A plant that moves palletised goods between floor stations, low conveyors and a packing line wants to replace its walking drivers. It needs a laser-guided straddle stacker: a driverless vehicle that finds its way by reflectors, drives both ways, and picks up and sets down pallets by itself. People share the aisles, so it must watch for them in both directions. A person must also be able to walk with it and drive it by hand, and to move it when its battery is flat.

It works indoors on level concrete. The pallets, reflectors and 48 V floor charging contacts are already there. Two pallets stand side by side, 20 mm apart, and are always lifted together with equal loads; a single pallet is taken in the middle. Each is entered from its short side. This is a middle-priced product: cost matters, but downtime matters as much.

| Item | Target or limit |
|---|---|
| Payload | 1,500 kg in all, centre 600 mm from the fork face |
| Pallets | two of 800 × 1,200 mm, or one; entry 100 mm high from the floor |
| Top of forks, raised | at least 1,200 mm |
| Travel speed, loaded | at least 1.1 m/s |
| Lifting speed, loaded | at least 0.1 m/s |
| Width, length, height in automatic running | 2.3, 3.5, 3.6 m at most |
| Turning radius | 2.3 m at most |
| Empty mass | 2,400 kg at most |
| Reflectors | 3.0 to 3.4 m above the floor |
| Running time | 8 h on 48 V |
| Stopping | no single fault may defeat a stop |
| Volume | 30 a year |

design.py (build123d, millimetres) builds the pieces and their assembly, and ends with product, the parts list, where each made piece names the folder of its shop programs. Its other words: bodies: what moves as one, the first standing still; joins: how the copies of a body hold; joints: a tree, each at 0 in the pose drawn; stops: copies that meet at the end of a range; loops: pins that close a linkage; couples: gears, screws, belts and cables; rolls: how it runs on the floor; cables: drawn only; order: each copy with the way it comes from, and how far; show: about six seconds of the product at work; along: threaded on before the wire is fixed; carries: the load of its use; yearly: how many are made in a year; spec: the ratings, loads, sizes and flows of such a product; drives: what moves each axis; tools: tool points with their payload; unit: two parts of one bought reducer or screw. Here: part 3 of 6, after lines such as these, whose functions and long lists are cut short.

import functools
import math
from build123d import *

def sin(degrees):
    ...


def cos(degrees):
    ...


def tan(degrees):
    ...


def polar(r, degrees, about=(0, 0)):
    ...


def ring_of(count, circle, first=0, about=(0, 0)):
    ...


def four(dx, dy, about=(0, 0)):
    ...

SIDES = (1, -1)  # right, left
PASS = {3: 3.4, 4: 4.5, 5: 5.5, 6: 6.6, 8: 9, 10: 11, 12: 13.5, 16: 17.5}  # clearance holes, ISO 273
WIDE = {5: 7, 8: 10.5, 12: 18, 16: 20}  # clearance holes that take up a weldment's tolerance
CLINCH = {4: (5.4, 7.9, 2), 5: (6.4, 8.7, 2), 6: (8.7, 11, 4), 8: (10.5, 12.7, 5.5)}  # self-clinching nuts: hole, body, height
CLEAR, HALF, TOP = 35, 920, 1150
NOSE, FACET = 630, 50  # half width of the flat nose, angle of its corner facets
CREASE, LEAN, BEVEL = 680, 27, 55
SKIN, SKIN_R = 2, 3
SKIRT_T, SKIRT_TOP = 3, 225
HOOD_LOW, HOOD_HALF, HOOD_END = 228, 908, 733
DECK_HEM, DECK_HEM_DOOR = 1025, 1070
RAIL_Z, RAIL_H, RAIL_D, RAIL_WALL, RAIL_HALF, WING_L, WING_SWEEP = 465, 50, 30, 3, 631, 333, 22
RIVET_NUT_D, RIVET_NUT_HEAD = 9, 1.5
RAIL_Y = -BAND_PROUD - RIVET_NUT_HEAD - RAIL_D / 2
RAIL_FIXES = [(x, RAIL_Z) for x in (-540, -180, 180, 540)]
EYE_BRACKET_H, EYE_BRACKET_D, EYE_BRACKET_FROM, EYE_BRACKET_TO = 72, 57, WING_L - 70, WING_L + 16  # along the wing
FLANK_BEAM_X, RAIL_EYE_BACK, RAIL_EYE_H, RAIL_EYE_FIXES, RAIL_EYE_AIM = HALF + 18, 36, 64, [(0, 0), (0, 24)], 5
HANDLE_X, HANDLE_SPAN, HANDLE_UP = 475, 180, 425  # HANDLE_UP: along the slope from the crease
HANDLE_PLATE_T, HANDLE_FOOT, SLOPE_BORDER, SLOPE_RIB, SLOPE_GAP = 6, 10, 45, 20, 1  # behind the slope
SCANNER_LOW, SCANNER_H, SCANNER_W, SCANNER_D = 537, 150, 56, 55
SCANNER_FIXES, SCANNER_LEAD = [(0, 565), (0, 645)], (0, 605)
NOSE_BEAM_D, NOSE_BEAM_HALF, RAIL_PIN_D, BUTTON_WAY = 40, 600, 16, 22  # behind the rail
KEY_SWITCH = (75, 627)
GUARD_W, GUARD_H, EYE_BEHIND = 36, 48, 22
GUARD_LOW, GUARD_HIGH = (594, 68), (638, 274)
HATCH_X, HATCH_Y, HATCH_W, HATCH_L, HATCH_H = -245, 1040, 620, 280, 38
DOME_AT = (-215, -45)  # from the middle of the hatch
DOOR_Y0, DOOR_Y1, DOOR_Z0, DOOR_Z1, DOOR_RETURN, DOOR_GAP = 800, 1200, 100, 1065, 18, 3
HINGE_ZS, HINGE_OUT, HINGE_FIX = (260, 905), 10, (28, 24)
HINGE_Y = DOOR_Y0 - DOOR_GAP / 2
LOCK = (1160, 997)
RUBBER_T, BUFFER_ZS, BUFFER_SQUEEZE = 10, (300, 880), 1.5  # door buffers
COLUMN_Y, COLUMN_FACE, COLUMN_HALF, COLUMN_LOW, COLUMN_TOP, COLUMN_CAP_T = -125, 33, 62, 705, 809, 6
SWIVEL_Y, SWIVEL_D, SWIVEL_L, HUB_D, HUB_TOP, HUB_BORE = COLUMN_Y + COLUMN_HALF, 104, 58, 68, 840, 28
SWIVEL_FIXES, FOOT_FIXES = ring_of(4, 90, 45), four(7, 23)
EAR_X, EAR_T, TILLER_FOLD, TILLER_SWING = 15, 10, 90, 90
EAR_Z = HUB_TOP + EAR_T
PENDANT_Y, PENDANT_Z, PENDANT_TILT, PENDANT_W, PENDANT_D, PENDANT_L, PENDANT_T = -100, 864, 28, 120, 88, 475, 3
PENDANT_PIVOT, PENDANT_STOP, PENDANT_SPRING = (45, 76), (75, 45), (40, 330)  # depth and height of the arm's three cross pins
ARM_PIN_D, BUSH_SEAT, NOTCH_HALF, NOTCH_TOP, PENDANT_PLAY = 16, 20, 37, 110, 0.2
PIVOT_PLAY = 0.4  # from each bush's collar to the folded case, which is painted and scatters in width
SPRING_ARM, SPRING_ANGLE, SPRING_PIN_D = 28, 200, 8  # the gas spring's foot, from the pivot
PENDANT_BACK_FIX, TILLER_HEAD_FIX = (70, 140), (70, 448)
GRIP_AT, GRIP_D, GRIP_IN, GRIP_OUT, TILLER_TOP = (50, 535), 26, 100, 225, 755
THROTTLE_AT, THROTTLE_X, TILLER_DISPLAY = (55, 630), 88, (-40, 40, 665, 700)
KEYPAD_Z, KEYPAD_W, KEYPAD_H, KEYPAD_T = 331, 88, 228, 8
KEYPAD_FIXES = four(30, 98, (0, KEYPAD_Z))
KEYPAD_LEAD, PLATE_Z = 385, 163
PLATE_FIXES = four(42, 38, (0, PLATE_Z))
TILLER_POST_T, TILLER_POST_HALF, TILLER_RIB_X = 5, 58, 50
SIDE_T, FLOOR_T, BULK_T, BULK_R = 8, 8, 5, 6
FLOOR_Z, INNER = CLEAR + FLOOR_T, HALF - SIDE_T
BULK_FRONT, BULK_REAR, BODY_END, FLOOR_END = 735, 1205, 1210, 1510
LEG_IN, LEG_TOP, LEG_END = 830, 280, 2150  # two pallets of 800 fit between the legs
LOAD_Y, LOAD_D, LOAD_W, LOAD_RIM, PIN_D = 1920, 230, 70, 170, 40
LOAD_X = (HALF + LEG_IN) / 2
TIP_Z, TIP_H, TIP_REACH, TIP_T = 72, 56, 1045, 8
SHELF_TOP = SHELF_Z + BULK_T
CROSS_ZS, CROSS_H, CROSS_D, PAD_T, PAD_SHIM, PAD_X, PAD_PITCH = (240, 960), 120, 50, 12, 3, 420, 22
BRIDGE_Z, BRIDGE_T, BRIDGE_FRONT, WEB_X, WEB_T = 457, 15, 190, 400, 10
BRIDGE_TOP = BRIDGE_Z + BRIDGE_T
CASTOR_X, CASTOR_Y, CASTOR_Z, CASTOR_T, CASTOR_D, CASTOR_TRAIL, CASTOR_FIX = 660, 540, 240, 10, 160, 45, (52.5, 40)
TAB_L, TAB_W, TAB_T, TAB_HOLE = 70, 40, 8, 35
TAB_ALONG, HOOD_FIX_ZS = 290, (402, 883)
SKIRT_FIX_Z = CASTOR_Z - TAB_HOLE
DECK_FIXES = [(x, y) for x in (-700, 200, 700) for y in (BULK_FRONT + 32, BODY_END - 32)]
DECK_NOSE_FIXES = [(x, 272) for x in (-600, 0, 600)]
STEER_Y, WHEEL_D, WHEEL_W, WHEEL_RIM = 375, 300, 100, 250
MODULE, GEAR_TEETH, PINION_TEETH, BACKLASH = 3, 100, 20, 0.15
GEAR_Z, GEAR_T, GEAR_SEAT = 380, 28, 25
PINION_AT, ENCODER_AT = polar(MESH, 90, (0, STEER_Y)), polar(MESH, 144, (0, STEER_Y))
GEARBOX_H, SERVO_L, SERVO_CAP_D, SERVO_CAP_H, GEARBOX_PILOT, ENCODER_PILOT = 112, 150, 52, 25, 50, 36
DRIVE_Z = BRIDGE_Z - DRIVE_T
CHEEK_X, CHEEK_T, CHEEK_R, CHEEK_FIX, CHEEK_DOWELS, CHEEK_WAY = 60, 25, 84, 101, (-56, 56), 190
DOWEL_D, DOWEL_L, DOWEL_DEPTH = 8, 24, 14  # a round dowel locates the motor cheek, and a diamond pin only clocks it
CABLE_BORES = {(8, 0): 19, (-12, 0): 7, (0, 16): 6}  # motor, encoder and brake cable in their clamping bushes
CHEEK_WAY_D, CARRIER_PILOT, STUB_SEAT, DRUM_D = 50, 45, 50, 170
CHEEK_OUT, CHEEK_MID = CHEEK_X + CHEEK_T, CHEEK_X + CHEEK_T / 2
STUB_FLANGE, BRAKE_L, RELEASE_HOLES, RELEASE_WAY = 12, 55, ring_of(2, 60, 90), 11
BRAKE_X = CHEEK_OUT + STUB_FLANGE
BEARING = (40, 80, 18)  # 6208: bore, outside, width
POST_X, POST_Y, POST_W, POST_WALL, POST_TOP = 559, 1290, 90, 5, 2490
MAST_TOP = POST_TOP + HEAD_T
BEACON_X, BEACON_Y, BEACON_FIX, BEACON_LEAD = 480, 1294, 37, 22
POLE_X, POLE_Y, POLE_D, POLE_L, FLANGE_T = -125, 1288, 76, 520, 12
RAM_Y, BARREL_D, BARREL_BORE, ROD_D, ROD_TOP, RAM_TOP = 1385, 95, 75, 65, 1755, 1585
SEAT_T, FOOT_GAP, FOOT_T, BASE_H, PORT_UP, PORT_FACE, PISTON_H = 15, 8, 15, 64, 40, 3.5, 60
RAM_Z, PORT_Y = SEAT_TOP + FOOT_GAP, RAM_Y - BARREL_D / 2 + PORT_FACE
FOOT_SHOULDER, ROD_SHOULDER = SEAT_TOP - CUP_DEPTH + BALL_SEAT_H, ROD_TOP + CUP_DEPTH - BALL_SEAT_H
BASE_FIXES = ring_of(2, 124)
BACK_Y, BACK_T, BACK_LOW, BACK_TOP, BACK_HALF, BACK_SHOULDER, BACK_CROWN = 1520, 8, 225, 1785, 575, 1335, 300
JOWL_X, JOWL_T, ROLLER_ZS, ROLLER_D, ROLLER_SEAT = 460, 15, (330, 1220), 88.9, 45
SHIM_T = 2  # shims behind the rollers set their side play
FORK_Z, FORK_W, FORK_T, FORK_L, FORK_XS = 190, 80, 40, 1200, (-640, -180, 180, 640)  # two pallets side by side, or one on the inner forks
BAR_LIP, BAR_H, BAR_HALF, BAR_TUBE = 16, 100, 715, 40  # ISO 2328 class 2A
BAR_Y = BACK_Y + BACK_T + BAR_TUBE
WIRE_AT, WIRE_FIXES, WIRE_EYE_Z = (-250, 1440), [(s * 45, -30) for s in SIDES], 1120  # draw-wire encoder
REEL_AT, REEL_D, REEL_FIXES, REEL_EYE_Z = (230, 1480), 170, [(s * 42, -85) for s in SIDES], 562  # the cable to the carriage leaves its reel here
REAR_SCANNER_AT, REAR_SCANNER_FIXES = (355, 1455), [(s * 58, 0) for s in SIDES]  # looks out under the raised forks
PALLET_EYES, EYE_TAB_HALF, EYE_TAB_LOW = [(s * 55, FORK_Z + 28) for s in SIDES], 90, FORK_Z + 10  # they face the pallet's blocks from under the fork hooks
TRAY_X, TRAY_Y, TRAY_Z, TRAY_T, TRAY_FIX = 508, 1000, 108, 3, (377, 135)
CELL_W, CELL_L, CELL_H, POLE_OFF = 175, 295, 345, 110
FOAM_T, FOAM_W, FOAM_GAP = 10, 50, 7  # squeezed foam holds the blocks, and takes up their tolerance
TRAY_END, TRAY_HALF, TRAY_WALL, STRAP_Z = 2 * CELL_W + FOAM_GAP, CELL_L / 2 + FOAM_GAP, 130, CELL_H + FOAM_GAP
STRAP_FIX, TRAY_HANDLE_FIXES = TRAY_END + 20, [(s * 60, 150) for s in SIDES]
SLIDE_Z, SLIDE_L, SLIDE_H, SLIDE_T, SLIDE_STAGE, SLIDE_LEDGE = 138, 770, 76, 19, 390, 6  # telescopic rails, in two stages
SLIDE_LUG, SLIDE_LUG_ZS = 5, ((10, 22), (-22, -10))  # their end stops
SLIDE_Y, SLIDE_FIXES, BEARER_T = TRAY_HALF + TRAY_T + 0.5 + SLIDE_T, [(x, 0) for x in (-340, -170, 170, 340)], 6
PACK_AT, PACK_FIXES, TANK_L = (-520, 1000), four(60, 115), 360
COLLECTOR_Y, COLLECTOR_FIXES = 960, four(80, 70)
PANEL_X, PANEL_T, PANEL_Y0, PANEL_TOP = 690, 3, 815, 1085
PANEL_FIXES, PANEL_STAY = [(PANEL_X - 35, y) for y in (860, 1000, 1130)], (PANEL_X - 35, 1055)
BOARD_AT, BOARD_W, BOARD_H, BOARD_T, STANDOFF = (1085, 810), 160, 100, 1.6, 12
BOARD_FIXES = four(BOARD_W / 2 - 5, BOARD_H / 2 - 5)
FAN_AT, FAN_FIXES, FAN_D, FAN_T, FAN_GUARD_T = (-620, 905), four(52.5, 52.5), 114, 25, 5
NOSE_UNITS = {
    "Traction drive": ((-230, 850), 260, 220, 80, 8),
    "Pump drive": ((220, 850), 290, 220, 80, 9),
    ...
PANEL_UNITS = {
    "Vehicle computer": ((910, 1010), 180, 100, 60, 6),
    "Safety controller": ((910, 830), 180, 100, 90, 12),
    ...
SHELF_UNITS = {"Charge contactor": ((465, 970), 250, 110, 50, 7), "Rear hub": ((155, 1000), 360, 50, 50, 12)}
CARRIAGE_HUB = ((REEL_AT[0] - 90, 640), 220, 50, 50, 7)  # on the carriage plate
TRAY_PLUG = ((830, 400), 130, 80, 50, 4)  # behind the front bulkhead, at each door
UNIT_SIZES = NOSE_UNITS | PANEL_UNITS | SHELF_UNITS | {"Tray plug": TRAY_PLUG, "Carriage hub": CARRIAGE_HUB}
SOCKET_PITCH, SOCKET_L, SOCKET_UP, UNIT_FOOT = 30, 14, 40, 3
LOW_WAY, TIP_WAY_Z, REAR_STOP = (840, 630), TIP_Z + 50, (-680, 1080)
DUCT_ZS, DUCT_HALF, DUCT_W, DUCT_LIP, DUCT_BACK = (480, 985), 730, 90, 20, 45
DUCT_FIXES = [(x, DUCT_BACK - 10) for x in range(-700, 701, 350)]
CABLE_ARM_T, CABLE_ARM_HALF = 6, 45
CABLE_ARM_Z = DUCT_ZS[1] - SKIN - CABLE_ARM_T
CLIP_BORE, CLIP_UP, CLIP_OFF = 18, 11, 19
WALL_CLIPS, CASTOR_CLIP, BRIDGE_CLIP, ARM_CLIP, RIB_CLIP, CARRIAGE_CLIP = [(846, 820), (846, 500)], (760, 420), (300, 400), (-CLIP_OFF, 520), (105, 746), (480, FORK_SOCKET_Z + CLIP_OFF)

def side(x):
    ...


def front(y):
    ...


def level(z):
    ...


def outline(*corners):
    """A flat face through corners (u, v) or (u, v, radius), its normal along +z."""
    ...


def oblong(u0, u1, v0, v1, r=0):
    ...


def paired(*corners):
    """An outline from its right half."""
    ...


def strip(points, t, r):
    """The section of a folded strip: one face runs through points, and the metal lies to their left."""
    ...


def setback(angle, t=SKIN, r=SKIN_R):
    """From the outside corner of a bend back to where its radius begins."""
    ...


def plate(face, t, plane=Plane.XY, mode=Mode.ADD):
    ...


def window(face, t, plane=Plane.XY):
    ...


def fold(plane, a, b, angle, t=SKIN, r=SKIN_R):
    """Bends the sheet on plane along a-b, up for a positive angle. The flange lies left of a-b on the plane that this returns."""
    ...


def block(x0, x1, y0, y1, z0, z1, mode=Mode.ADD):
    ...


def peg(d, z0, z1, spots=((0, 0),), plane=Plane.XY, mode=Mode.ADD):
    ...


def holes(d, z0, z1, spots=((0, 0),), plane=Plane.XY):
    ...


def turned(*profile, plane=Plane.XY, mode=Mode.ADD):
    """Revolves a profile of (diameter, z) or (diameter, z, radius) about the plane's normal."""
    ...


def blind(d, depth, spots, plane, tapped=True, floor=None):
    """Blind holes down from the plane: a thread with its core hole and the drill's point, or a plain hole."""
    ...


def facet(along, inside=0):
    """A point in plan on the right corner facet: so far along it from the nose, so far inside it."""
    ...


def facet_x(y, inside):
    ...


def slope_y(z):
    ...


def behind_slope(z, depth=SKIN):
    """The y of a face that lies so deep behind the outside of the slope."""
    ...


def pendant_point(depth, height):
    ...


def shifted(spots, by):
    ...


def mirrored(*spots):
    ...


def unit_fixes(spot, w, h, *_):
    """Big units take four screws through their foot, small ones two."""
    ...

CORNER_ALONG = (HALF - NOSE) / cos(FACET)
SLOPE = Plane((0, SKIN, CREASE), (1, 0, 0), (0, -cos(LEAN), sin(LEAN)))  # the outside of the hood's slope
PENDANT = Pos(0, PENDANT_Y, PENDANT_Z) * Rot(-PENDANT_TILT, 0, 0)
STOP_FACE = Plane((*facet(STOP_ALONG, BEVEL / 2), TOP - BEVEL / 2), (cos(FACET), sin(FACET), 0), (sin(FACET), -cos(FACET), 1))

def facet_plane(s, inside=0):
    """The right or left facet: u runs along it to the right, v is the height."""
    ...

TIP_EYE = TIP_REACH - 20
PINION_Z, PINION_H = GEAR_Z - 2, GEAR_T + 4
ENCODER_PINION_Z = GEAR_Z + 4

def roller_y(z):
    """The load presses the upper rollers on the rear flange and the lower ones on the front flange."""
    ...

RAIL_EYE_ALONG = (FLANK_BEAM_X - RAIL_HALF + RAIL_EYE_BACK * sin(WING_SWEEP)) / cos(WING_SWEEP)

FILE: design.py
def make_deck():
    edge, flat = HALF - BEVEL - setback(45), BEVEL / cos(45) - setback(45)
    inside = BEVEL + setback(45)
    y_front = slope_y(TOP) + 7  # clear of the panel's brow
    along = lambda x, y: (x - NOSE) * cos(FACET) + y * sin(FACET)
    a, b = (facet_x(y_front, inside), y_front), (edge, (edge - NOSE + inside / sin(FACET)) * tan(FACET))
    brim, hem_y = edge + flat - setback(45), facet(CORNER_ALONG)[1] + 2
    drop = lambda z: brim + TOP - BEVEL - setback(45) - z
    with BuildPart() as p:
        plane = level(TOP - SKIN)
        plate(outline((0, y_front), a, b, (edge, BODY_END), (0, BODY_END)), SKIN, plane)
        start, end = facet(along(*a) + 0.5, inside), facet(along(*b) - 1.5, inside)
        corner = fold(plane, end, start, -45)
        plate(outline(start, facet(slope_y(TOP - BEVEL) / sin(FACET), inside - flat), facet(CORNER_ALONG - 1, inside - flat), end), SKIN, corner)
        bevel = fold(plane, (edge, BODY_END), (edge, b[1] + 1.5), -45)
        plate(outline((edge, b[1] + 1.5), (brim, hem_y), (brim, BODY_END), (edge, BODY_END)), SKIN, bevel)
        hem = fold(bevel, (brim, BODY_END), (brim, hem_y), -45)
        plate(outline((brim, hem_y), (drop(DECK_HEM), hem_y, 2), (drop(DECK_HEM), HOOD_END, 2), (drop(DECK_HEM_DOOR), HOOD_END), (drop(DECK_HEM_DOOR), BODY_END, 2), (brim, BODY_END)), SKIN, hem)
        mirror(about=Plane.YZ)
        holes(WIDE[5], 0, SKIN, DECK_FIXES + DECK_NOSE_FIXES, plane)
        holes(22.5, -SKIN, 0, plane=STOP_FACE)
        window(oblong(HATCH_X - HATCH_W / 2 + 30, HATCH_X + HATCH_W / 2 - 30, HATCH_Y - 110, HATCH_Y + 100, 20), SKIN, plane)
    return p.part


def pan(plane, u0, u1, v0, v1, depth):
    """A panel with four returns, folded away from the plane's normal; sizes are outside. Gives the returns' planes."""
    b = setback(90)
    u0, u1, v0, v1, leg = u0 + b, u1 - b, v0 + b, v1 - b, depth - b
    plate(oblong(u0, u1, v0, v1), SKIN, plane)
    flanges = []
    for a, c, face in (((u0 + 1, v1), (u1 - 1, v1), oblong(u0 + 1, u1 - 1, v1, v1 + leg)), ((u1 - 1, v0), (u0 + 1, v0), oblong(u0 + 1, u1 - 1, v0 - leg, v0)),
                       ((u1, v1 - 1), (u1, v0 + 1), oblong(u1, u1 + leg, v0 + 1, v1 - 1)), ((u0, v0 + 1), (u0, v1 - 1), oblong(u0 - leg, u0, v0 + 1, v1 - 1))):
        flanges.append(fold(plane, a, c, -90))
        plate(face, SKIN, flanges[-1])
    return flanges


def make_vent_hood():
    with BuildPart() as p:
        pan(level(HATCH_H - SKIN), -HATCH_W / 2, HATCH_W / 2, -HATCH_L / 2, HATCH_L / 2, HATCH_H)
        for x in range(-240, 241, 120):  # the cooling air leaves here
            window(oblong(x - 50, x + 50, 8, 18, 5), SKIN, front(HATCH_L / 2))
        holes(16.5, HATCH_H - SKIN, HATCH_H, [DOME_AT])
    return p.part


def make_radio_dome():
    with BuildPart() as p:
        turned((0, -16), (16, -16), (16, 0), (180, 0), (180, 18, 14), (110, 48, 90), (0, 48))
    return p.part


def door(s):
    """The outside is at x = 0."""
    with BuildPart() as p:
        plane = side(-SKIN)
        pan(plane, DOOR_Y0, DOOR_Y1, DOOR_Z0, DOOR_Z1, DOOR_RETURN)
        holes(CLINCH[6][0], 0, SKIN, [(HINGE_Y + HINGE_FIX[0], z + k * HINGE_FIX[1]) for z in HINGE_ZS for k in SIDES], plane)
        holes(22.5, 0, SKIN, [LOCK], plane)
        if s < 0:
            mirror(about=Plane.YZ, mode=Mode.REPLACE)
    return p.part


def make_right_door():
    return door(1)


def make_left_door():
    return door(-1)


def make_door_buffer():  # the lock draws the door's edge into it
    with BuildPart() as p:
        plate(oblong(-15, 15, -20, 20, 3), RUBBER_T)
    return p.part

def hinge_leaf(way):
    """A leaf beside the pin, which is the z axis."""
    plate(oblong(*sorted((way * 9.5, way * 44)), -40, 40, 4), 7, side(-HINGE_OUT))
    holes(PASS[6], 0, 7, [(way * HINGE_FIX[0], k * HINGE_FIX[1]) for k in SIDES], side(-HINGE_OUT))


def make_hinge_leaf():
    with BuildPart() as p:
        hinge_leaf(-1)
        for z in (-40, 20):
            peg(18, z, z + 20)
            block(-HINGE_OUT, -3, -14, 0, z, z + 20)
        peg(8, -20, 20)
    return p.part


def make_hinge_wing():
    with BuildPart() as p:
        hinge_leaf(1)
        peg(18, -19.8, 19.8)
        block(-HINGE_OUT, -3, 2, 14, -19.8, 19.8)
        holes(8.1, -20, 20)
    return p.part


def make_lock_body():
    with BuildPart() as p:
        turned((18.1, 5), (26, 5), (30, 0), (22, 0), (22, -20), (14.1, -20), (14.1, 0), (18.1, 0))
    return p.part


def make_lock_barrel():
    with BuildPart() as p:
        turned((0, 5), (18, 5), (18, 0.1), (14, 0.1), (14, -20.1), (18, -20.1), (18, -26), (0, -26))
        block(-4, 4, -4, 4, -29.5, -26)
        block(-1, 1, -6, 6, 2, 5, Mode.SUBTRACT)
        holes(5, -29.5, -16)
    return p.part


def make_lock_cam():  # its bent tip rides into the slot with the door standing on its buffers, and draws it in
    with BuildPart() as p:
        plate(strip([(-12, -30), (45, -30), polar(14, -17, (45, -30))], 4, 4), 20, front(10))
        plate(oblong(-12, 58, -10, 10, 8), 14, level(-40), Mode.INTERSECT)
        block(-4.05, 4.05, -4.05, 4.05, -30, -26, Mode.SUBTRACT)
    return p.part


def panel_nut(bore, across, height):
    with BuildPart() as p:
        with BuildSketch():
            RegularPolygon(across / 2, 6, major_radius=False)
            Circle(bore / 2, mode=Mode.SUBTRACT)
        extrude(amount=height)
    return p.part


def make_panel_nut():
    return panel_nut(22, 27, 5)


def make_key_switch():
    with BuildPart() as p:
        turned((0, -40), (22, -40), (22, 0), (29, 0), (27, 10), (0, 10))
        block(-2, 2, -9, 9, 10, 20)
    return p.part


def make_stop_button():
    with BuildPart() as p:
        turned((0, -22), (22, -22), (22, 2), (29, 2), (29, 12), (20, 12), (20, 22), (40, 22), (40, 38, 9), (0, 38))
    return p.part


def make_stop_collar():
    with BuildPart() as p:
        turned((22.4, 0), (68, 0), (68, 2), (56, 12), (44, 12), (40, 2), (22.4, 2))
    return p.part


def make_stop_contacts():
    with BuildPart() as p:
        plate(oblong(-20, 20, -15, 15, 3), 48, level(-48))
        holes(22, -24, 0)
    return p.part


def make_handle():
    h = HANDLE_SPAN / 2
    with BuildPart() as p:
        plate(paired((h - 16, 0), (h + 16, 0), (h + 14, 20, 10), (h - 24, 52, 25)) - paired((h - 16, 0), (h - 20, 14, 6), (h - 40, 30, 14)), 28, front(14))
        holes(PASS[8], 0, HANDLE_FOOT, [(s * h, 0) for s in SIDES])
        holes(15, HANDLE_FOOT, 52, [(s * h, 0) for s in SIDES])
    return p.part


def make_scanner_body():
    with BuildPart() as p:
        plate(oblong(-SCANNER_W / 2, SCANNER_W / 2, SCANNER_LOW, SCANNER_LOW + SCANNER_H, 5), SCANNER_D, front(0))
        holes(5, 0, 10, SCANNER_FIXES, front(0))
        peg(14, -12, 0, [SCANNER_LEAD], front(0))
    return p.part


def make_scanner_lamp():
    with BuildPart() as p:
        turned((0, 0), (12, 0), (12, 9, 4), (0, 9))
    return p.part


def make_scanner_optics():
    top = SCANNER_LOW + SCANNER_H
    with BuildPart() as p:
        turned((0, top - 82), (54, top - 82), (54, top - 40), (38, top - 4), (0, top - 4), plane=Plane((0, -SCANNER_D, 0)))
        block(-30, 30, -SCANNER_D, 0, SCANNER_LOW, top, Mode.SUBTRACT)
        plate(oblong(2 - SCANNER_W / 2, SCANNER_W / 2 - 2, SCANNER_LOW + 2, top - 76, 4), 6, front(-SCANNER_D))
    return p.part


# Tiller. The arm's own pieces have the front face at y = 0 and z along the case.

COLUMN_PLAN = [(COLUMN_FACE, COLUMN_Y), (COLUMN_HALF, COLUMN_Y + COLUMN_HALF - COLUMN_FACE)]
ARM_IN = PENDANT_W / 2 - PENDANT_T
HEAD_FLAT = ARM_IN - PENDANT_PLAY - SKIN
PIVOT, SPRING_HEAD = pendant_point(*PENDANT_PIVOT), pendant_point(*PENDANT_SPRING)
SPRING_FOOT = polar(SPRING_ARM, SPRING_ANGLE, PIVOT)
SPRING_L = math.dist(SPRING_FOOT, SPRING_HEAD)
# A flat switch on each ear looks outward at a cam in the arm. Radii and angles are taken about the pivot, from +y
SWITCH_ANGLE, SWITCH_R, SWITCH_FIX_RS, SWITCH_LEAD_R, SWITCH_T, SWITCH_HALF, SWITCH_SEAT = 255, 30, (39, 48), 46, 10, 7, 7
SWITCH_FIXES = [polar(r, SWITCH_ANGLE, PIVOT) for r in SWITCH_FIX_RS]
SWITCH_LEAD, SWITCH_HOLE = (polar(out, SWITCH_ANGLE - 90, polar(SWITCH_LEAD_R, SWITCH_ANGLE, PIVOT)) for out in (SWITCH_HALF, 30))
CAM_T, CAM_IN, CAM_OUT, UPRIGHT_FOLDS, DRIVE_FOLDS = 3, SWITCH_R - 9, SWITCH_R + 9, (-14, 10), (20, 72)  # the folds of the arm over which each cam covers its switch


def make_column():
    right = [*COLUMN_PLAN, (COLUMN_HALF, behind_slope(COLUMN_TOP))]
    with BuildPart() as p:
        plate(strip([(-x, y) for x, y in reversed(right)] + right, SKIN, SKIN_R), COLUMN_TOP - COLUMN_LOW, level(COLUMN_LOW))
        window(outline((behind_slope(COLUMN_LOW), COLUMN_LOW), (behind_slope(COLUMN_TOP), COLUMN_LOW), (behind_slope(COLUMN_TOP), COLUMN_TOP)), 2 * COLUMN_HALF, side(-COLUMN_HALF))
    return p.part


def make_column_cap():
    with BuildPart() as p:
        plate(paired(*[(*c, 5) for c in COLUMN_PLAN], (COLUMN_HALF, behind_slope(COLUMN_TOP))), COLUMN_CAP_T)
        holes(HUB_D + 2, 0, COLUMN_CAP_T, [(0, SWIVEL_Y)])
        holes(PASS[6], 0, COLUMN_CAP_T, shifted(SWIVEL_FIXES, (0, SWIVEL_Y)))
    return p.part


def make_swivel_case():  # hangs under the cap
    with BuildPart() as p:
        turned((50.1, 0), (SWIVEL_D, 0), (SWIVEL_D, -SWIVEL_L, 3), (50.1, -SWIVEL_L), (50.1, -40.1), (60.1, -40.1), (60.1, -19.9), (50.1, -19.9))
        holes(6, -14, 0, SWIVEL_FIXES)
    return p.part


def make_swivel_hub():
    top = HUB_TOP - COLUMN_TOP
    with BuildPart() as p:
        turned((HUB_BORE, -SWIVEL_L), (50, -SWIVEL_L), (50, -40), (60, -40), (60, -20), (50, -20), (50, 0.5), (HUB_D, 0.5), (HUB_D, top), (HUB_BORE, top))
        holes(8, top - 20, top, FOOT_FIXES)
    return p.part


def make_tiller_foot():
    with BuildPart() as p:
        peg(HUB_D, 0, EAR_T)
        holes(HUB_BORE, 0, EAR_T)
        holes(PASS[8], 0, EAR_T, FOOT_FIXES)
    return p.part


def make_tiller_ear():  # the arm's stop pin swings in the gap behind it: upright against its root, folded down against its horn
    stop, r = pendant_point(*PENDANT_STOP), ARM_PIN_D / 2
    reach, upright = math.dist(stop, PIVOT), math.degrees(math.atan2(stop[1] - PIVOT[1], stop[0] - PIVOT[0]))
    flank_of = lambda angle, way, along: polar(r, angle + 90 * way, polar(along, angle, PIVOT))
    root, horn, inside = lambda along: flank_of(upright, -1, along), lambda along: flank_of(upright + TILLER_FOLD, 1, along), reach - r - 5
    with BuildPart() as p:
        plate(outline((SWIVEL_Y - 22, EAR_Z), (SWIVEL_Y + 22, EAR_Z), root(reach + 8), (*root(inside), 3), (*polar(inside + 2, upright + TILLER_FOLD / 2, PIVOT), 20), (*horn(inside), 3),
                      (*horn(reach + 8), 2), (*polar(reach + 8, upright + TILLER_FOLD + 38, PIVOT), 8), (*polar(32, 125, PIVOT), 20), (*polar(SPRING_ARM + 15, SPRING_ANGLE - 12, PIVOT), 12)), EAR_T, side(0))
        holes(BUSH_SEAT, 0, EAR_T, [PIVOT], side(0))
        holes(SPRING_PIN_D, 0, EAR_T, [SPRING_FOOT], side(0))
        holes(3, 0, EAR_T, SWITCH_FIXES, side(0))
        holes(7, 0, EAR_T, [SWITCH_HOLE], side(0))
    return p.part


def make_pivot_bush():  # its collar keeps the arm in the middle of the fork
    d, bore, collar = BUSH_SEAT + 0.06, ARM_PIN_D + 0.06, ARM_IN - EAR_X - EAR_T - PIVOT_PLAY
    with BuildPart() as p:
        turned((bore + 1, -EAR_T), (d - 1, -EAR_T), (d, 0.5 - EAR_T), (d, 0), (28, 0), (28, collar - 0.5), (27, collar), (bore + 1, collar), (bore, collar - 0.5), (bore, 0.5 - EAR_T))
    return p.part


def make_arm_pin():
    with BuildPart() as p:
        turned((0, -ARM_IN), (ARM_PIN_D - 1, -ARM_IN), (ARM_PIN_D, 0.5 - ARM_IN), (ARM_PIN_D, ARM_IN - 0.5), (ARM_PIN_D - 1, ARM_IN), (0, ARM_IN))
        for s in SIDES:
            blind(8, 16, [(0, 0)], Plane((0, 0, s * ARM_IN), (1, 0, 0), (0, 0, s)))
    return p.part


def make_spring_rod():  # the gas spring stands on z = 0, its eyes along x
    with BuildPart() as p:
        peg(16, PENDANT_PLAY - EAR_X, EAR_X - PENDANT_PLAY, plane=side(0))
        turned((0, 0), (10, 0), (10, 130), (18, 130), (18, 140), (0, 140))
        holes(SPRING_PIN_D + 0.1, -EAR_X, EAR_X, plane=side(0))
    return p.part


def make_spring_tube():
    with BuildPart() as p:
        turned((10.1, 100), (22, 100), (22, SPRING_L - 22, 3), (10, SPRING_L - 22), (10, SPRING_L), (0, SPRING_L), (0, 200), (18.1, 200), (18.1, 125), (10.1, 125))
        peg(28, -6, 6, [(0, SPRING_L)], side(0))
        holes(ARM_PIN_D + 0.1, -6, 6, [(0, SPRING_L)], side(0))
    return p.part


def make_tiller_switch():  # lies along x from the pivot, and its face looks along z
    fixes = [(r, 0) for r in SWITCH_FIX_RS]
    with BuildPart() as p:
        plate(oblong(SWITCH_R - SWITCH_HALF, SWITCH_FIX_RS[1] + 5, -SWITCH_HALF, SWITCH_HALF, 1), SWITCH_T - 0.5)
        peg(8, 0, SWITCH_T, [(SWITCH_R, 0)])
        holes(PASS[3], 0, SWITCH_T, fixes)
        holes(6.5, SWITCH_SEAT, SWITCH_T, fixes)
    return p.part


def cam_point(r, folded):
    """Depth and height in the arm of the point that stands on the switch's line at this fold."""
    return polar(r, SWITCH_ANGLE - folded + PENDANT_TILT, PENDANT_PIVOT)


def make_upright_cam():  # covers the right switch only while the arm stands upright; its stem passes outside the switch's track
    first, last = UPRIGHT_FOLDS
    knee = cam_point(CAM_OUT + 7, last)
    with BuildPart() as p:
        plate(outline((PENDANT_T, knee[1]), (*knee, 2), cam_point(CAM_IN, last), cam_point(CAM_IN, first), (*cam_point(CAM_OUT, first), 3),
                      (knee[0] + 10, knee[1] - 16, 5), (PENDANT_T, knee[1] - 16)), CAM_T, side(0))
    return p.part


def make_drive_cam():  # covers the left switch only in the driving range: at either end of the fold the vehicle brakes
    first, last = DRIVE_FOLDS
    toe, heel = cam_point(CAM_OUT, first), cam_point(CAM_OUT, last)
    with BuildPart() as p:
        plate(outline((PENDANT_T, heel[1]), heel, PENDANT_PIVOT, (*toe, 2), (PENDANT_T, toe[1])), CAM_T, side(0))
        holes(2 * CAM_IN, 0, CAM_T, [PENDANT_PIVOT], side(0))
    return p.part


def make_pendant_case():
    t, b = PENDANT_T, setback(90, PENDANT_T, PENDANT_T)
    half, leg = PENDANT_W / 2 - b, PENDANT_D - b
    with BuildPart() as p:
        plane = front(t)
        plate(outline((0, NOTCH_TOP), (NOTCH_HALF, NOTCH_TOP, 5), (NOTCH_HALF, 0), (half, 0), (half, PENDANT_L), (0, PENDANT_L)), t, plane)
        plate(outline((half, 0), (half + leg, 0, 10), (half + leg, PENDANT_L), (half, PENDANT_L)), t, fold(plane, (half, PENDANT_L), (half, 0), -90, t, t))
        holes(PASS[8], -t, 0, [PENDANT_PIVOT, PENDANT_STOP, PENDANT_SPRING], side(PENDANT_W / 2))
        holes(PASS[4], -t, 0, [PENDANT_BACK_FIX], side(PENDANT_W / 2))
        holes(PASS[8], -t, 0, [TILLER_HEAD_FIX], side(PENDANT_W / 2))
        mirror(about=Plane.YZ)
        holes(PASS[4], 0, t, KEYPAD_FIXES, plane)
        holes(20, 0, t, [(0, KEYPAD_LEAD)], plane)
        holes(CLINCH[4][0], 0, t, PLATE_FIXES, plane)
        window(oblong(-36, 36, PLATE_Z - 28, PLATE_Z + 28, 5), t, plane)  # service opening
    return p.part


def make_pendant_back():
    half, z0 = ARM_IN - PENDANT_PLAY, 125
    with BuildPart() as p:
        plate(strip([(half, PENDANT_D - 32), (half, PENDANT_D), (-half, PENDANT_D), (-half, PENDANT_D - 32)], SKIN, SKIN_R), PENDANT_L - 1 - z0, level(z0))
        holes(CLINCH[4][0], -half, half, [PENDANT_BACK_FIX], side(0))
        holes(PASS[8], -half, half, [TILLER_HEAD_FIX], side(0))
    return p.part


def make_tiller_head():
    half, play, foot = ARM_IN - PENDANT_PLAY, PENDANT_PLAY, TILLER_HEAD_FIX[1] - 10
    with BuildPart() as p:
        for z, w, y0, y1, r in ((PENDANT_L, PENDANT_W / 2, 0, PENDANT_D, 6), (GRIP_AT[1], 80, 12, 95, 20), (THROTTLE_AT[1], 82, 15, 95, 20), (TILLER_TOP - 30, 80, 15, 90, 20)):
            with BuildSketch(level(z)):
                add(oblong(-w, w, y0, y1, r))
        loft(ruled=True)
        plate(paired((half, PENDANT_T + play, 4), (half, PENDANT_D - 33), (HEAD_FLAT, PENDANT_D - 33), (HEAD_FLAT, PENDANT_D - SKIN - play, 4)), PENDANT_L - foot, level(foot))  # its spigot in the arm
        peg(GRIP_D + 4, -GRIP_IN, GRIP_IN, [GRIP_AT], side(0))
        peg(24, -THROTTLE_X, THROTTLE_X, [THROTTLE_AT], side(0))
        peg(14, foot - 12, foot, [(30, 22)])  # socket
        for s in SIDES:
            holes(8, -16, 0, [(s * TILLER_HEAD_FIX[0], TILLER_HEAD_FIX[1])], Plane((s * HEAD_FLAT, 0, 0), (0, s, 0), (s, 0, 0)))
    return p.part


def make_tiller_grip():
    with BuildPart() as p:
        turned((0, 0), (GRIP_D, 0), (GRIP_D, GRIP_OUT - GRIP_IN, 6), (0, GRIP_OUT - GRIP_IN))
    return p.part


def make_throttle():  # a butterfly, about the z axis
    with BuildPart() as p:
        for z, wing, thick in ((0, 45, 20), (42, 36, 13)):
            with BuildSketch(level(z)):
                Ellipse(thick, wing)
        loft()
    return p.part


def make_belly_button():
    with BuildPart() as p:
        plate(paired((85, TILLER_TOP - 30), (85, TILLER_TOP, 22)), 80, front(92))
        fillet(p.edges().filter_by_position(Axis.Z, TILLER_TOP - 29, TILLER_TOP + 1).filter_by(lambda edge: edge.bounding_box().size.Y < 1), 8)
    return p.part


def make_tiller_display():
    with BuildPart() as p:
        plate(oblong(*TILLER_DISPLAY, 4), 1, front(15))
    return p.part


def make_pendant_plate():
    with BuildPart() as p:
        plate(oblong(-52, 52, PLATE_Z - 48, PLATE_Z + 48, 3), SKIN, front(0))
        holes(PASS[4], 0, SKIN, PLATE_FIXES, front(0))
    return p.part


KEYS = [(x, KEYPAD_Z + z) for x in (-24, 0, 24) for z in (-24, 2, 28, 54)]
DISPLAY = (-30, 30, KEYPAD_Z + 76, KEYPAD_Z + 100)


def make_keypad_keys():
    with BuildPart() as p:
        plate(oblong(-34, 34, KEYPAD_Z - 34, KEYPAD_Z + 64), 1, front(2 - KEYPAD_T))
        peg(11, 0, 4, KEYS, front(2 - KEYPAD_T))
    return p.part


def make_keypad_display():
    with BuildPart() as p:
        plate(oblong(*DISPLAY, 2), 2, front(1.5 - KEYPAD_T))
    return p.part


def make_keypad():
    with BuildPart() as p:
        plate(oblong(-KEYPAD_W / 2, KEYPAD_W / 2, KEYPAD_Z - KEYPAD_H / 2, KEYPAD_Z + KEYPAD_H / 2, 4), KEYPAD_T, front(0))
        peg(16, -16, 0, [(0, KEYPAD_LEAD)], front(0))
        add([make_keypad_keys(), make_keypad_display()], mode=Mode.SUBTRACT)
        holes(4, 0, KEYPAD_T - 2, KEYPAD_FIXES, front(0))
    return p.part


# Battery, power pack and electrics


def make_battery_tray():
    half, reach = TRAY_HALF - 3, TRAY_END + 12
    with BuildPart() as p:
        plate(outline((-reach, 0), (TRAY_FIX[0] + 15, 0), (TRAY_FIX[0] + 15, half - 4, 4), (reach, half - 4), (reach, half), (-reach, half)), TRAY_T)
        plate(oblong(-reach, reach, half, half + TRAY_WALL), TRAY_T, fold(Plane.XY, (-reach, half), (reach, half), 90, TRAY_T, 3))
        holes(PASS[8], 0, TRAY_T, [TRAY_FIX])
        mirror(about=Plane.XZ)
    return p.part


def make_tray_end():
    half, top = TRAY_HALF, STRAP_Z - 6
    with BuildPart() as p:
        plate(paired((half - 4, 0), (half, 4), (half, TRAY_WALL), (45, top - 20), (45, top)), TRAY_T, side(0))
        plate(oblong(-45, 45, top, top + 26), TRAY_T, fold(side(0), (-45, top), (45, top), 90, TRAY_T, 3))
        holes(CLINCH[6][0], STRAP_Z - TRAY_T, STRAP_Z, [(STRAP_FIX - TRAY_END, 0)])
        holes(PASS[6], 0, TRAY_T, TRAY_HANDLE_FIXES, side(0))
    return p.part


def make_tray_handle():
    (h, _), d, height = TRAY_HANDLE_FIXES[0], 12, 38
    with BuildPart() as p:
        with BuildLine(Plane.XZ) as bow:
            FilletPolyline((h, 0), (h, height), (-h, height), (-h, 0), radius=18)
        with BuildSketch():
            with Locations((h, 0)):
                Circle(d / 2)
        sweep(path=bow.line)
        holes(6, 0, 14, [(s * h, 0) for s in SIDES])
    return p.part


# A telescopic rail lies along x, its back on y = 0 and the tray toward +y. Its balls and locks stay undrawn


def slide_member(*half):
    """From the upper half of its section."""
    plate(outline(*half, *[(y, -z) for y, z in reversed(half)]), SLIDE_L, side(-SLIDE_L / 2))


def slide_lugs(y0, y1, *xs):
    """xs: from the inner end of the rail."""
    for x in xs:
        for z0, z1 in SLIDE_LUG_ZS:
            block(x - SLIDE_L / 2, x + SLIDE_LUG - SLIDE_L / 2, y0, y1, z0, z1)


def make_slide_channel():
    h = SLIDE_H / 2
    with BuildPart() as p:
        slide_member((0, h), (16, h), (16, h - 3), (3, h - 3))
        slide_lugs(3, 7.5, 0, 2 * SLIDE_LUG + SLIDE_STAGE)
        holes(PASS[6], -3, 0, SLIDE_FIXES, front(0))
    return p.part


def make_slide_middle():  # a tie behind the tray makes the middle members of both rails run as one
    h, end = SLIDE_H / 2 - 3.05, -SLIDE_L / 2
    with BuildPart() as p:
        slide_member((8, h - 7), (3.1, h - 7), (3.1, h), (15.9, h), (15.9, h - 7), (11, h - 7))
        slide_lugs(3.5, 8, SLIDE_LUG)
        slide_lugs(11, 15.5, 0, 2 * SLIDE_LUG + SLIDE_STAGE)
        holes(14, -SLIDE_T, 0, SLIDE_FIXES, front(0))
        block(end - 4, end, 8, SLIDE_Y, -15, 15)
        mirror(about=front(SLIDE_Y))
    return p.part


def make_slide_runner():  # with the ledge that the tray stands on
    h, ledge, fix = SLIDE_H / 2 - 10.1, TRAY_Z - SLIDE_Z, SLIDE_Y - TRAY_FIX[1]
    with BuildPart() as p:
        slide_member((16.1, h - 3), (11.1, h - 3), (11.1, h), (SLIDE_T, h))
        plate(outline((16.1, -h), (16.1, ledge - SLIDE_LEDGE), (fix + 10, ledge - SLIDE_LEDGE), (fix + 10, ledge), (SLIDE_T, ledge), (SLIDE_T, -h)), SLIDE_L, side(-SLIDE_L / 2))
        slide_lugs(11.5, 16.1, SLIDE_LUG, SLIDE_L - 2 * SLIDE_LUG)
        holes(14, -SLIDE_T, 0, SLIDE_FIXES, front(0))
        holes(8, ledge - SLIDE_LEDGE, ledge, [(s * TRAY_FIX[0], fix) for s in SIDES])
    return p.part


def make_battery_strap():
    with BuildPart() as p:
        plate(oblong(-STRAP_FIX - 10, STRAP_FIX + 10, -FOAM_W / 2, FOAM_W / 2, 4), TRAY_T)
        holes(PASS[6], 0, TRAY_T, [(s * STRAP_FIX, 0) for s in SIDES])
    return p.part


def make_battery_block():
    with BuildPart() as p:
        plate(oblong(-CELL_W / 2, CELL_W / 2, -CELL_L / 2, CELL_L / 2, 8), CELL_H)
        chamfer(p.edges().group_by(Axis.Z)[0], 3)
        peg(24, CELL_H, CELL_H + 30, [(0, s * POLE_OFF) for s in SIDES])
    return p.part


def foam(length):
    with BuildPart() as p:
        plate(oblong(-length / 2, length / 2, -FOAM_W / 2, FOAM_W / 2, 5), FOAM_T)
    return p.part


def make_foam_strip():
    return foam(4 * CELL_W - 40)


def make_foam_pad():
    return foam(CELL_L - 95)


def make_power_pack():
    with BuildPart() as p:
        plate(oblong(-80, 80, -135, 135, 8), 8)
        block(-50, 50, -90, 90, 8, 205)
        peg(36, 205, 270, [(0, -45), (-30, 0)])  # lowering valve, and the holding valve between it and the pressure port
        peg(24, 205, 225, [(0, 45)])  # pressure port
        peg(22, 205, 255, [(30, 0)])  # pressure sensor
        turned((0, -50), (170, -50), (170, -300, 10), (0, -300), plane=Plane((0, 0, 110), (0, 1, 0), (1, 0, 0)))  # motor
        block(-200, -130, -35, 35, 175, 210)
        plate(oblong(-90, 90, 20, 200, 20), TANK_L, side(50))  # tank: the suction stays under oil with the ram right out
        peg(40, 200, 225, [(270, 0)])
        holes(PASS[8], 0, 8, PACK_FIXES)
    return p.part


def make_collector():
    with BuildPart() as p:
        plate(oblong(-95, 95, -100, 100, 8), 6, level(-6))
        plate(oblong(-60, 60, -90, 90, 8), 80)
        holes(PASS[8], -6, 0, COLLECTOR_FIXES)
    return p.part


def make_collector_shoe():
    with BuildPart() as p:
        plate(paired((65, -14), (80, -6)), 30, side(-15))
    return p.part


def make_control_plate():
    t, r = PANEL_T, 3
    low, end = SHELF_TOP + t + r, BULK_REAR - t - r
    with BuildPart() as p:
        plane = side(-t)
        plate(outline((PANEL_Y0, low), (end - 20, low), (end - 20, low + 20), (end, low + 20), (end, PANEL_TOP), (PANEL_Y0, PANEL_TOP, 5)), t, plane)
        plate(oblong(PANEL_Y0, end - 20, low - 50, low), t, fold(plane, (end - 20, low), (PANEL_Y0, low), -90, t, r))
        plate(oblong(end, end + 50, low + 20, PANEL_TOP), t, fold(plane, (end, PANEL_TOP), (end, low + 20), -90, t, r))
        holes(WIDE[5], 0, t, [(x - PANEL_X, y) for x, y in PANEL_FIXES], level(SHELF_TOP))
        holes(WIDE[5], 0, t, [(PANEL_STAY[0] - PANEL_X, PANEL_STAY[1])], front(BULK_REAR))
        holes(CLINCH[5][0], 0, t, [spot for unit in PANEL_UNITS.values() for spot in unit_fixes(*unit)], plane)
        holes(4.2, 0, t, [(u + BOARD_AT[0], v + BOARD_AT[1]) for u, v in BOARD_FIXES], plane)
    return p.part


def make_io_board():
    with BuildPart() as p:
        plate(oblong(-BOARD_W / 2, BOARD_W / 2, -BOARD_H / 2, BOARD_H / 2), BOARD_T)
        holes(3.2, 0, BOARD_T, BOARD_FIXES)
    return p.part


def socket_at(name, k):
    """Along the unit, and up from its foot. What doesn't fit in one row stands in a second."""
    _, w, _, _, sockets = UNIT_SIZES[name]
    row = min(sockets, w // SOCKET_PITCH)
    return (k % row - (row - 1) / 2) * SOCKET_PITCH, SOCKET_UP + k // row * SOCKET_PITCH


def make_unit(name):  # a bought electrical unit on its foot, with a row of keyed sockets on its lower face
    _, w, h, depth, sockets = UNIT_SIZES[name]
    fixes = unit_fixes((0, 0), w, h)
    with BuildPart() as p:
        plate(oblong(-w / 2, w / 2, -h / 2 - 16 * (len(fixes) > 2), h / 2 + 16, 4), UNIT_FOOT)
        plate(oblong(-w / 2, w / 2, -h / 2, h / 2, 4), depth)
        for u, up in [socket_at(name, k) for k in range(sockets)]:
            block(u - 10, u + 10, -h / 2 - SOCKET_L, -h / 2, up - 8, up + 8)
        holes(PASS[5], 0, UNIT_FOOT, fixes)
    return p.part


def make_brake_release():
    depth = UNIT_SIZES["Brake release"][3]
    with BuildPart() as p:
        add(make_unit("Brake release"))
        peg(30, depth, depth + 8, [(s * 35, 0) for s in SIDES])
        block(-37, -33, -11, 11, depth + 8, depth + 26)  # the changeover switch's key
        holes(18, depth - 12, depth + 8, [(35, 0)])  # the inlet for an outside 24 V
    return p.part


def make_grommet(d, t):  # for a hole of d in a wall from z = 0 to t
    lip = min(0.4 * min(t, BULK_T) + 0.7, d / 8)
    with BuildPart() as p:
        turned((d - 2 * lip, -lip), (d + 2 * lip, -lip, lip / 2), (d + 2 * lip, 0), (d, 0), (d, t), (d + 2 * lip, t), (d + 2 * lip, t + lip, lip / 2), (d - 2 * lip, t + lip))
    return p.part


def make_cable_bush(t):  # a split bush that clamps the drive's three cables in a wall from z = 0 to t
    d = CHEEK_WAY_D + 0.6  # the hole squeezes it
    with BuildPart() as p:
        turned((0, -3), (d + 6, -3, 1.5), (d + 6, 0), (d, 0), (d, t), (d + 6, t), (d + 6, t + 3, 1.5), (0, t + 3))
        for spot, bore in CABLE_BORES.items():
            holes(bore + 0.5, -3, t + 3, [spot])
    return p.part


def make_cable_duct():  # the cables are tied down through its slots
    with BuildPart() as p:
        plate(strip([(-DUCT_W, DUCT_LIP), (-DUCT_W, 0), (0, 0), (0, DUCT_BACK)], SKIN, SKIN_R), 2 * DUCT_HALF, side(-DUCT_HALF))
        for x in range(-600, 601, 150):
            for y in (-15, 15 - DUCT_W):
                window(oblong(x - 5, x + 5, y - 2, y + 2, 1), SKIN)
        holes(WIDE[5], 0, SKIN, DUCT_FIXES, front(0))
    return p.part


def make_cable_clip():  # screwed down at the origin, it holds its cables along x
    with BuildPart() as p:
        peg(2 * CLIP_UP, -7, 7, [(-CLIP_OFF, CLIP_UP)], side(0))
        block(-7, 7, -CLIP_OFF - 4, 7, 0, 3)
        holes(CLIP_BORE, -7, 7, [(-CLIP_OFF, CLIP_UP)], side(0))
        holes(PASS[5], 0, 3)
    return p.part


def make_fan():
    with BuildPart() as p:
        plate(oblong(-60, 60, -60, 60, 7), FAN_T)
        turned((48, 0), (FAN_D, 0), (FAN_D, FAN_T), (48, FAN_T), mode=Mode.SUBTRACT)
        with PolarLocations(40, 4):
            Box(38, 6, 4, align=(Align.CENTER, Align.CENTER, Align.MIN))
        holes(PASS[4], 0, FAN_T, FAN_FIXES)
    return p.part


def make_fan_guard():
    with BuildPart() as p:
        plate(oblong(-60, 60, -60, 60, 7), FAN_GUARD_T)
        for d in range(FAN_D, 40, -16):
            turned((d - 12, 0), (d, 0), (d, FAN_GUARD_T), (d - 12, FAN_GUARD_T), mode=Mode.SUBTRACT)
        with PolarLocations(0, 2, 0, 180):
            Box(FAN_D + 2, 3, FAN_GUARD_T, align=(Align.CENTER, Align.CENTER, Align.MIN))
        holes(PASS[4], 0, FAN_GUARD_T, FAN_FIXES)
    return p.part


# Standard parts

SOCKET_HEADS = {3: (5.5, 2.5), 4: (7, 3), 5: (8.5, 4), 6: (10, 5), 8: (13, 6), 10: (16, 8), 12: (18, 10), 16: (24, 14)}  # ISO 4762: head, key
BUTTON_HEADS = {3: (5.7, 1.65, 2), 4: (7.6, 2.2, 2.5), 5: (9.5, 2.75, 3), 6: (10.5, 3.3, 4), 8: (14, 4.4, 5), 10: (17.5, 5.5, 6)}  # ISO 7380: head, height, key
HEXAGON_HEADS = {10: (16, 6.4), 12: (18, 7.5), 16: (24, 10)}  # ISO 4017: across flats, height
WASHERS = {"DIN7349": {12: (30, 6)}, "DIN440": {10: (34, 3)}}  # outside, thickness
SHOULDER_SCREWS = {10: (12, 16, 18, 9, 6)}  # ISO 7379: shoulder, length of thread, head, its height, key


def hexagon(across):
    return outline(*ring_of(6, across / cos(30)))


@functools.cache
def make_standard(name):
    kind, size = name.split()
    d, length = ([int(v) for v in size.lstrip("M").split("x")] + [0])[:2]
    shank = [(0, -length), (d - 1, -length), (d, 0.5 - length), (d, 0)]
    with BuildPart() as p:
        if kind == "ISO4762":
            head, key = SOCKET_HEADS[d]
            turned(*shank, (head, 0), (head, 0.9 * d), (head - 0.2 * d, d), (0, d))
            window(hexagon(key), d, level(0.45 * d))
        elif kind == "ISO7380":
            head, height, key = BUTTON_HEADS[d]
            turned(*shank, (head, 0), (head, 0.15 * height), (0.9 * head, 0.4 * height), (0.42 * head, height), (0, height))
            window(hexagon(key), d, level(0.4 * height))
        elif kind == "ISO4017":
            turned(*shank, (0, 0))
            plate(hexagon(HEXAGON_HEADS[d][0]), HEXAGON_HEADS[d][1])
        elif kind == "ISO7379":
            shoulder, threaded, head, height, key = SHOULDER_SCREWS[d]
            turned((0, -length - threaded), (d - 1, -length - threaded), (d, 0.5 - length - threaded), (d, -length),
                   (shoulder, -length), (shoulder, 0), (head, 0), (head, height - 1), (head - 2, height), (0, height))
            window(hexagon(key), height, level(0.45 * height))
        elif kind == "ISO4026":
            turned(*shank, (0, 0))
            window(hexagon(d / 2), d, level(-d / 2))
        elif kind == "ISO4035":
            plate(hexagon(HEXAGON_HEADS[d][0]), d / 2)
            holes(d, 0, d)
        elif kind in WASHERS:
            outside, t = WASHERS[kind][d]
            turned((d + 1, 0), (outside, 0), (outside, t), (d + 1, t))
        elif kind == "ISO2338":
            turned((0, 0), (0.8 * d, 0), (d, 0.1 * d), (d, length - 0.1 * d), (0.8 * d, length), (0, length))
        elif kind == "CLINCH":
            hole, body, height = CLINCH[d]
            turned((d, -0.9), (hole, -0.9), (hole, 0), (body, 0), (body, height), (d, height))
        elif kind == "RIVNUT":  # the bulge that setting raises behind the wall is left out
            turned((d, -14), (RIVET_NUT_D, -14), (RIVET_NUT_D, 0), (13, 0), (13, RIVET_NUT_HEAD), (d, RIVET_NUT_HEAD))
        elif kind == "STANDOFF":
            turned((d, 0), (4.2, 0), (4.2, length), (d, length))
    return p.part


# Places


def at(point, way, x_dir=None):
    """A place whose z points along way."""
    return Plane(origin=point, x_dir=x_dir, z_dir=way).location


def on(plane, spots, up=0):
    """Places on a plane, or in a frame, with z out of it."""
    return [getattr(plane, "location", plane) * Pos(u, v, up) for u, v in spots]


def under(plane, spots, up=0):
    return [place * Rot(180, 0, 0) for place in on(plane, spots, up)]


def flank(s, x, spots):
    """Places on the right or left side at (y, z), with z outward."""
    return [at((s * x, y, z), (s, 0, 0), (0, s, 0)) for y, z in spots]


def both(x, spots):
    return [place for s in SIDES for place in flank(s, x, spots)]


def pair(x, t):
    """A plate that is t thick, from x outward on each side."""
    return [Pos(x, 0, 0), Pos(-x - t, 0, 0)]


def flipped(x, y, z):
    """A piece on the right, and the same turned over on the left."""
    return [Pos(x, y, z), Pos(-x, y, z) * Rot(0, 180, 0)]


def swung(x, y, z):
    """A piece on the right, and the same turned round on the left."""
    return [Pos(x, y, z), Pos(-x, y, z) * Rot(0, 0, 180)]


AXLE, AXLE_LEFT = (at((0, STEER_Y, WHEEL_D / 2), (s, 0, 0), (0, s, 0)) for s in SIDES)
MOTOR, BRAKE = AXLE_LEFT * Pos(0, 0, CHEEK_OUT), AXLE * Pos(0, 0, BRAKE_X)
GEAR = Pos(0, STEER_Y, GEAR_Z)
SLEW = GEAR * Pos(0, 0, GEAR_SEAT)
ROUND_PIN, DIAMOND_PIN = under(GEAR, [(-CHEEK_MID, y) for y in CHEEK_DOWELS], DOWEL_L / 2)
HALF_TOOTH = 180 / PINION_TEETH
DRIVE = Pos(0, STEER_Y, DRIVE_Z)
GEARBOX, ENCODER = Pos(*PINION_AT, BRIDGE_Z), Pos(*ENCODER_AT, BRIDGE_Z)
SERVO = GEARBOX * Pos(0, 0, GEARBOX_H)
PINION = Pos(*PINION_AT, PINION_Z) * Rot(0, 0, HALF_TOOTH)
ENCODER_PINION = Pos(*ENCODER_AT, ENCODER_PINION_Z) * Rot(0, 0, 180 + HALF_TOOTH)
LOAD_AXLES, LOAD_CAPS = both(LOAD_X, [(LOAD_Y, LOAD_D / 2)]), both(HALF, [(LOAD_Y, LOAD_D / 2)])
LOAD_BEARINGS = [axle * Pos(0, 0, z) for axle in LOAD_AXLES for z in (-LOAD_W / 2, LOAD_W / 2 - BEARING[2])]

CASTORS = [Pos(s * CASTOR_X, CASTOR_Y, 0) for s in SIDES]
TABS = [
    *[facet_plane(s, SKIRT_T).location * Pos(s * TAB_ALONG, SKIRT_FIX_Z) for s in SIDES],
    *[at((s * x, BULK_FRONT - TAB_HOLE, z), (s, 0, 0), (0, 0, -s)) for x, z in ((HALF - SKIRT_T, SKIRT_FIX_Z), *[(HOOD_HALF - SKIN, z) for z in HOOD_FIX_ZS]) for s in SIDES],
]
ROLLERS = both(JOWL_X + SHIM_T, [(roller_y(z), z) for z in ROLLER_ZS])
BALL_SEATS = [at((0, RAM_Y, FOOT_SHOULDER), (0, 0, -1)), Pos(0, RAM_Y, ROD_SHOULDER)]
FOOT_CUSHIONS = on(Pos(0, RAM_Y, RAM_Z), BASE_FIXES, FOOT_T)
BLANKING_PLUGS = [*on(BRAKE, RELEASE_HOLES, BRAKE_L + 4), SERVO * Pos(0, 0, SERVO_L + SERVO_CAP_H)]
MAST_BOLTS = [at((u, POST_Y, z + v), (0, 1, 0)) for z in CROSS_ZS for u, v in four(PAD_X, PAD_PITCH)]
BEACONS = [Pos(s * BEACON_X, BEACON_Y, MAST_TOP) for s in SIDES]
POLE = Pos(POLE_X, POLE_Y, MAST_TOP)
TRAYS = swung(TRAY_X, TRAY_Y, TRAY_Z)
SLIDES = [tray * Rot(0, 0, turn) * Pos(0, -SLIDE_Y, SLIDE_Z - TRAY_Z) for tray in TRAYS for turn in (0, 180)]
CHANNELS = [slide * Rot(0, 180 * (k % 2), 0) for k, slide in enumerate(SLIDES)]
BEARERS = [tray * Pos(0, -s * (SLIDE_Y + BEARER_T / 2), SLIDE_Z - TRAY_Z) for tray in TRAYS for s in SIDES]
TRAY_HANDLES = [tray * at((TRAY_END + TRAY_T, 0, TRAY_T + TRAY_HANDLE_FIXES[0][1]), (1, 0, 0), (0, 1, 0)) for tray in TRAYS]
TRAY_PLUGS = [at((s * TRAY_PLUG[0][0], BULK_FRONT + BULK_T, TRAY_PLUG[0][1]), (0, 1, 0), (-1, 0, 0)) for s in SIDES]
FOAM_Z = TRAY_WALL - FOAM_W
FOAM_STRIPS = [tray * place for tray in TRAYS for place in (*[at((0, s * TRAY_HALF, FOAM_Z), (0, -s, 0), (1, 0, 0)) for s in SIDES], Pos(0, 0, TRAY_T + STRAP_Z - FOAM_T))]
FOAM_PADS = [tray * at((s * TRAY_END, 0, FOAM_Z), (-s, 0, 0), (0, 1, 0)) for tray in TRAYS for s in SIDES]
CELL_XS = [(k - 1.5) * CELL_W for k in range(4)]
CELL_TOP = TRAY_Z + TRAY_T + CELL_H
PACK = Pos(*PACK_AT, SHELF_TOP)
COLLECTOR = Pos(0, COLLECTOR_Y, CLEAR)
BOARD = side(PANEL_X - PANEL_T + STANDOFF).location * Pos(*BOARD_AT)
FAN = front(BULK_FRONT).location * Pos(*FAN_AT)
UNITS = {name: plane.location * Pos(*unit[0]) for plane, units in (
    (front(BULK_FRONT), NOSE_UNITS), (side(PANEL_X), PANEL_UNITS), (level(SHELF_TOP), SHELF_UNITS), (front(BACK_Y), {"Carriage hub": CARRIAGE_HUB})) for name, unit in units.items()}
DUCTS = [Pos(0, BULK_FRONT, z) for z in DUCT_ZS]
CLIPS = [
    *[at((s * x, BULK_FRONT, z), (0, -1, 0), (0, 0, s)) for x, z in WALL_CLIPS for s in SIDES],
    *[at((s * x, y, z), (0, 0, 1), (0, s, 0)) for (x, y), z in ((CASTOR_CLIP, CASTOR_Z + CASTOR_T), (BRIDGE_CLIP, BRIDGE_TOP)) for s in SIDES],
    at((*ARM_CLIP, CABLE_ARM_Z + CABLE_ARM_T), (0, 0, 1), (0, 1, 0)), at((-TILLER_RIB_X, *RIB_CLIP), (1, 0, 0), (0, 1, 0)),
    *[at((x, BACK_Y + BACK_T, z), (0, 1, 0), (-1, 0, 0)) for x, z in mirrored(CARRIAGE_CLIP)],
]
FORKS = [Pos(x, BAR_Y + BAR_LIP, 0) for x in FORK_XS]
REEL, REAR_SCANNER = Pos(*REEL_AT, FLOOR_Z), Pos(*REAR_SCANNER_AT, FLOOR_Z)
WIRE_TERMINAL, REEL_GLAND = at((*WIRE_AT, WIRE_EYE_Z), (0, 0, -1)), at((*REEL_AT, REEL_EYE_Z), (0, 0, -1))
LOAD_EYES = [at((x, BACK_Y + BACK_T, z), (0, 1, 0), (0, 0, 1)) for x, z in PALLET_EYES]
RAIL_PINS = on(front(SKIN + NOSE_BEAM_D), RAIL_FIXES)
SWIVEL = Pos(0, SWIVEL_Y, COLUMN_TOP)
ARM_PINS = [PENDANT * place for place in flank(1, 0, [PENDANT_PIVOT, PENDANT_STOP, PENDANT_SPRING])]
GAS_SPRING = at((0, *SPRING_FOOT), (0, SPRING_HEAD[0] - SPRING_FOOT[0], SPRING_HEAD[1] - SPRING_FOOT[1]), (1, 0, 0))
TILLER_SWITCHES = [at((s * (EAR_X + EAR_T), *PIVOT), (s, 0, 0), (0, cos(SWITCH_ANGLE), sin(SWITCH_ANGLE))) for s in SIDES]
TILLER_CAMS = [PENDANT * place for place in pair(NOTCH_HALF, CAM_T)]
HANDLES = on(SLOPE, [(s * HANDLE_X, HANDLE_UP) for s in SIDES])
DOOR_BUFFERS = [front(BULK_REAR).location * Pos(s * (HALF - DOOR_RETURN + BUFFER_SQUEEZE - 15), z) for s in SIDES for z in BUFFER_ZS]
WINGS = [place * Pos(RAIL_HALF, 0, 0) * Rot(0, 0, WING_SWEEP) for place in flipped(0, RAIL_Y, RAIL_Z)]
RAIL_EYES = [Pos(s * FLANK_BEAM_X, (WINGS[0] * Pos(RAIL_EYE_ALONG, RAIL_EYE_BACK)).position.Y, RAIL_Z - EYE_BRACKET_H / 2 + SKIN) for s in SIDES]
SIDE_EYES = both(HALF + SKIRT_T, [(GUARD_LOW[0] + EYE_BEHIND, GUARD_LOW[1])]) + both(HOOD_HALF + SKIRT_T, [(GUARD_HIGH[0] + EYE_BEHIND, GUARD_HIGH[1])])
TIP_EYES = [at((s * TIP_EYE, LEG_END + TIP_T, TIP_Z), (0, 1, 0), (1, 0, 0)) for s in SIDES]
HINGES = [flipped(HALF + HINGE_OUT, HINGE_Y, z)[k] for k in (0, 1) for z in HINGE_ZS]
LOCKS = [at((s * HALF, *LOCK), (s, 0, 0), (0, 1, 0)) for s in SIDES]
KEY_PLACE = front(0).location * Pos(*KEY_SWITCH)
STOPS = [STOP_FACE.location, at((REAR_STOP[0], BODY_END, REAR_STOP[1]), (0, 1, 0), (1, 0, 0))]
DOME = Pos(HATCH_X + DOME_AT[0], HATCH_Y + DOME_AT[1], TOP + HATCH_H)
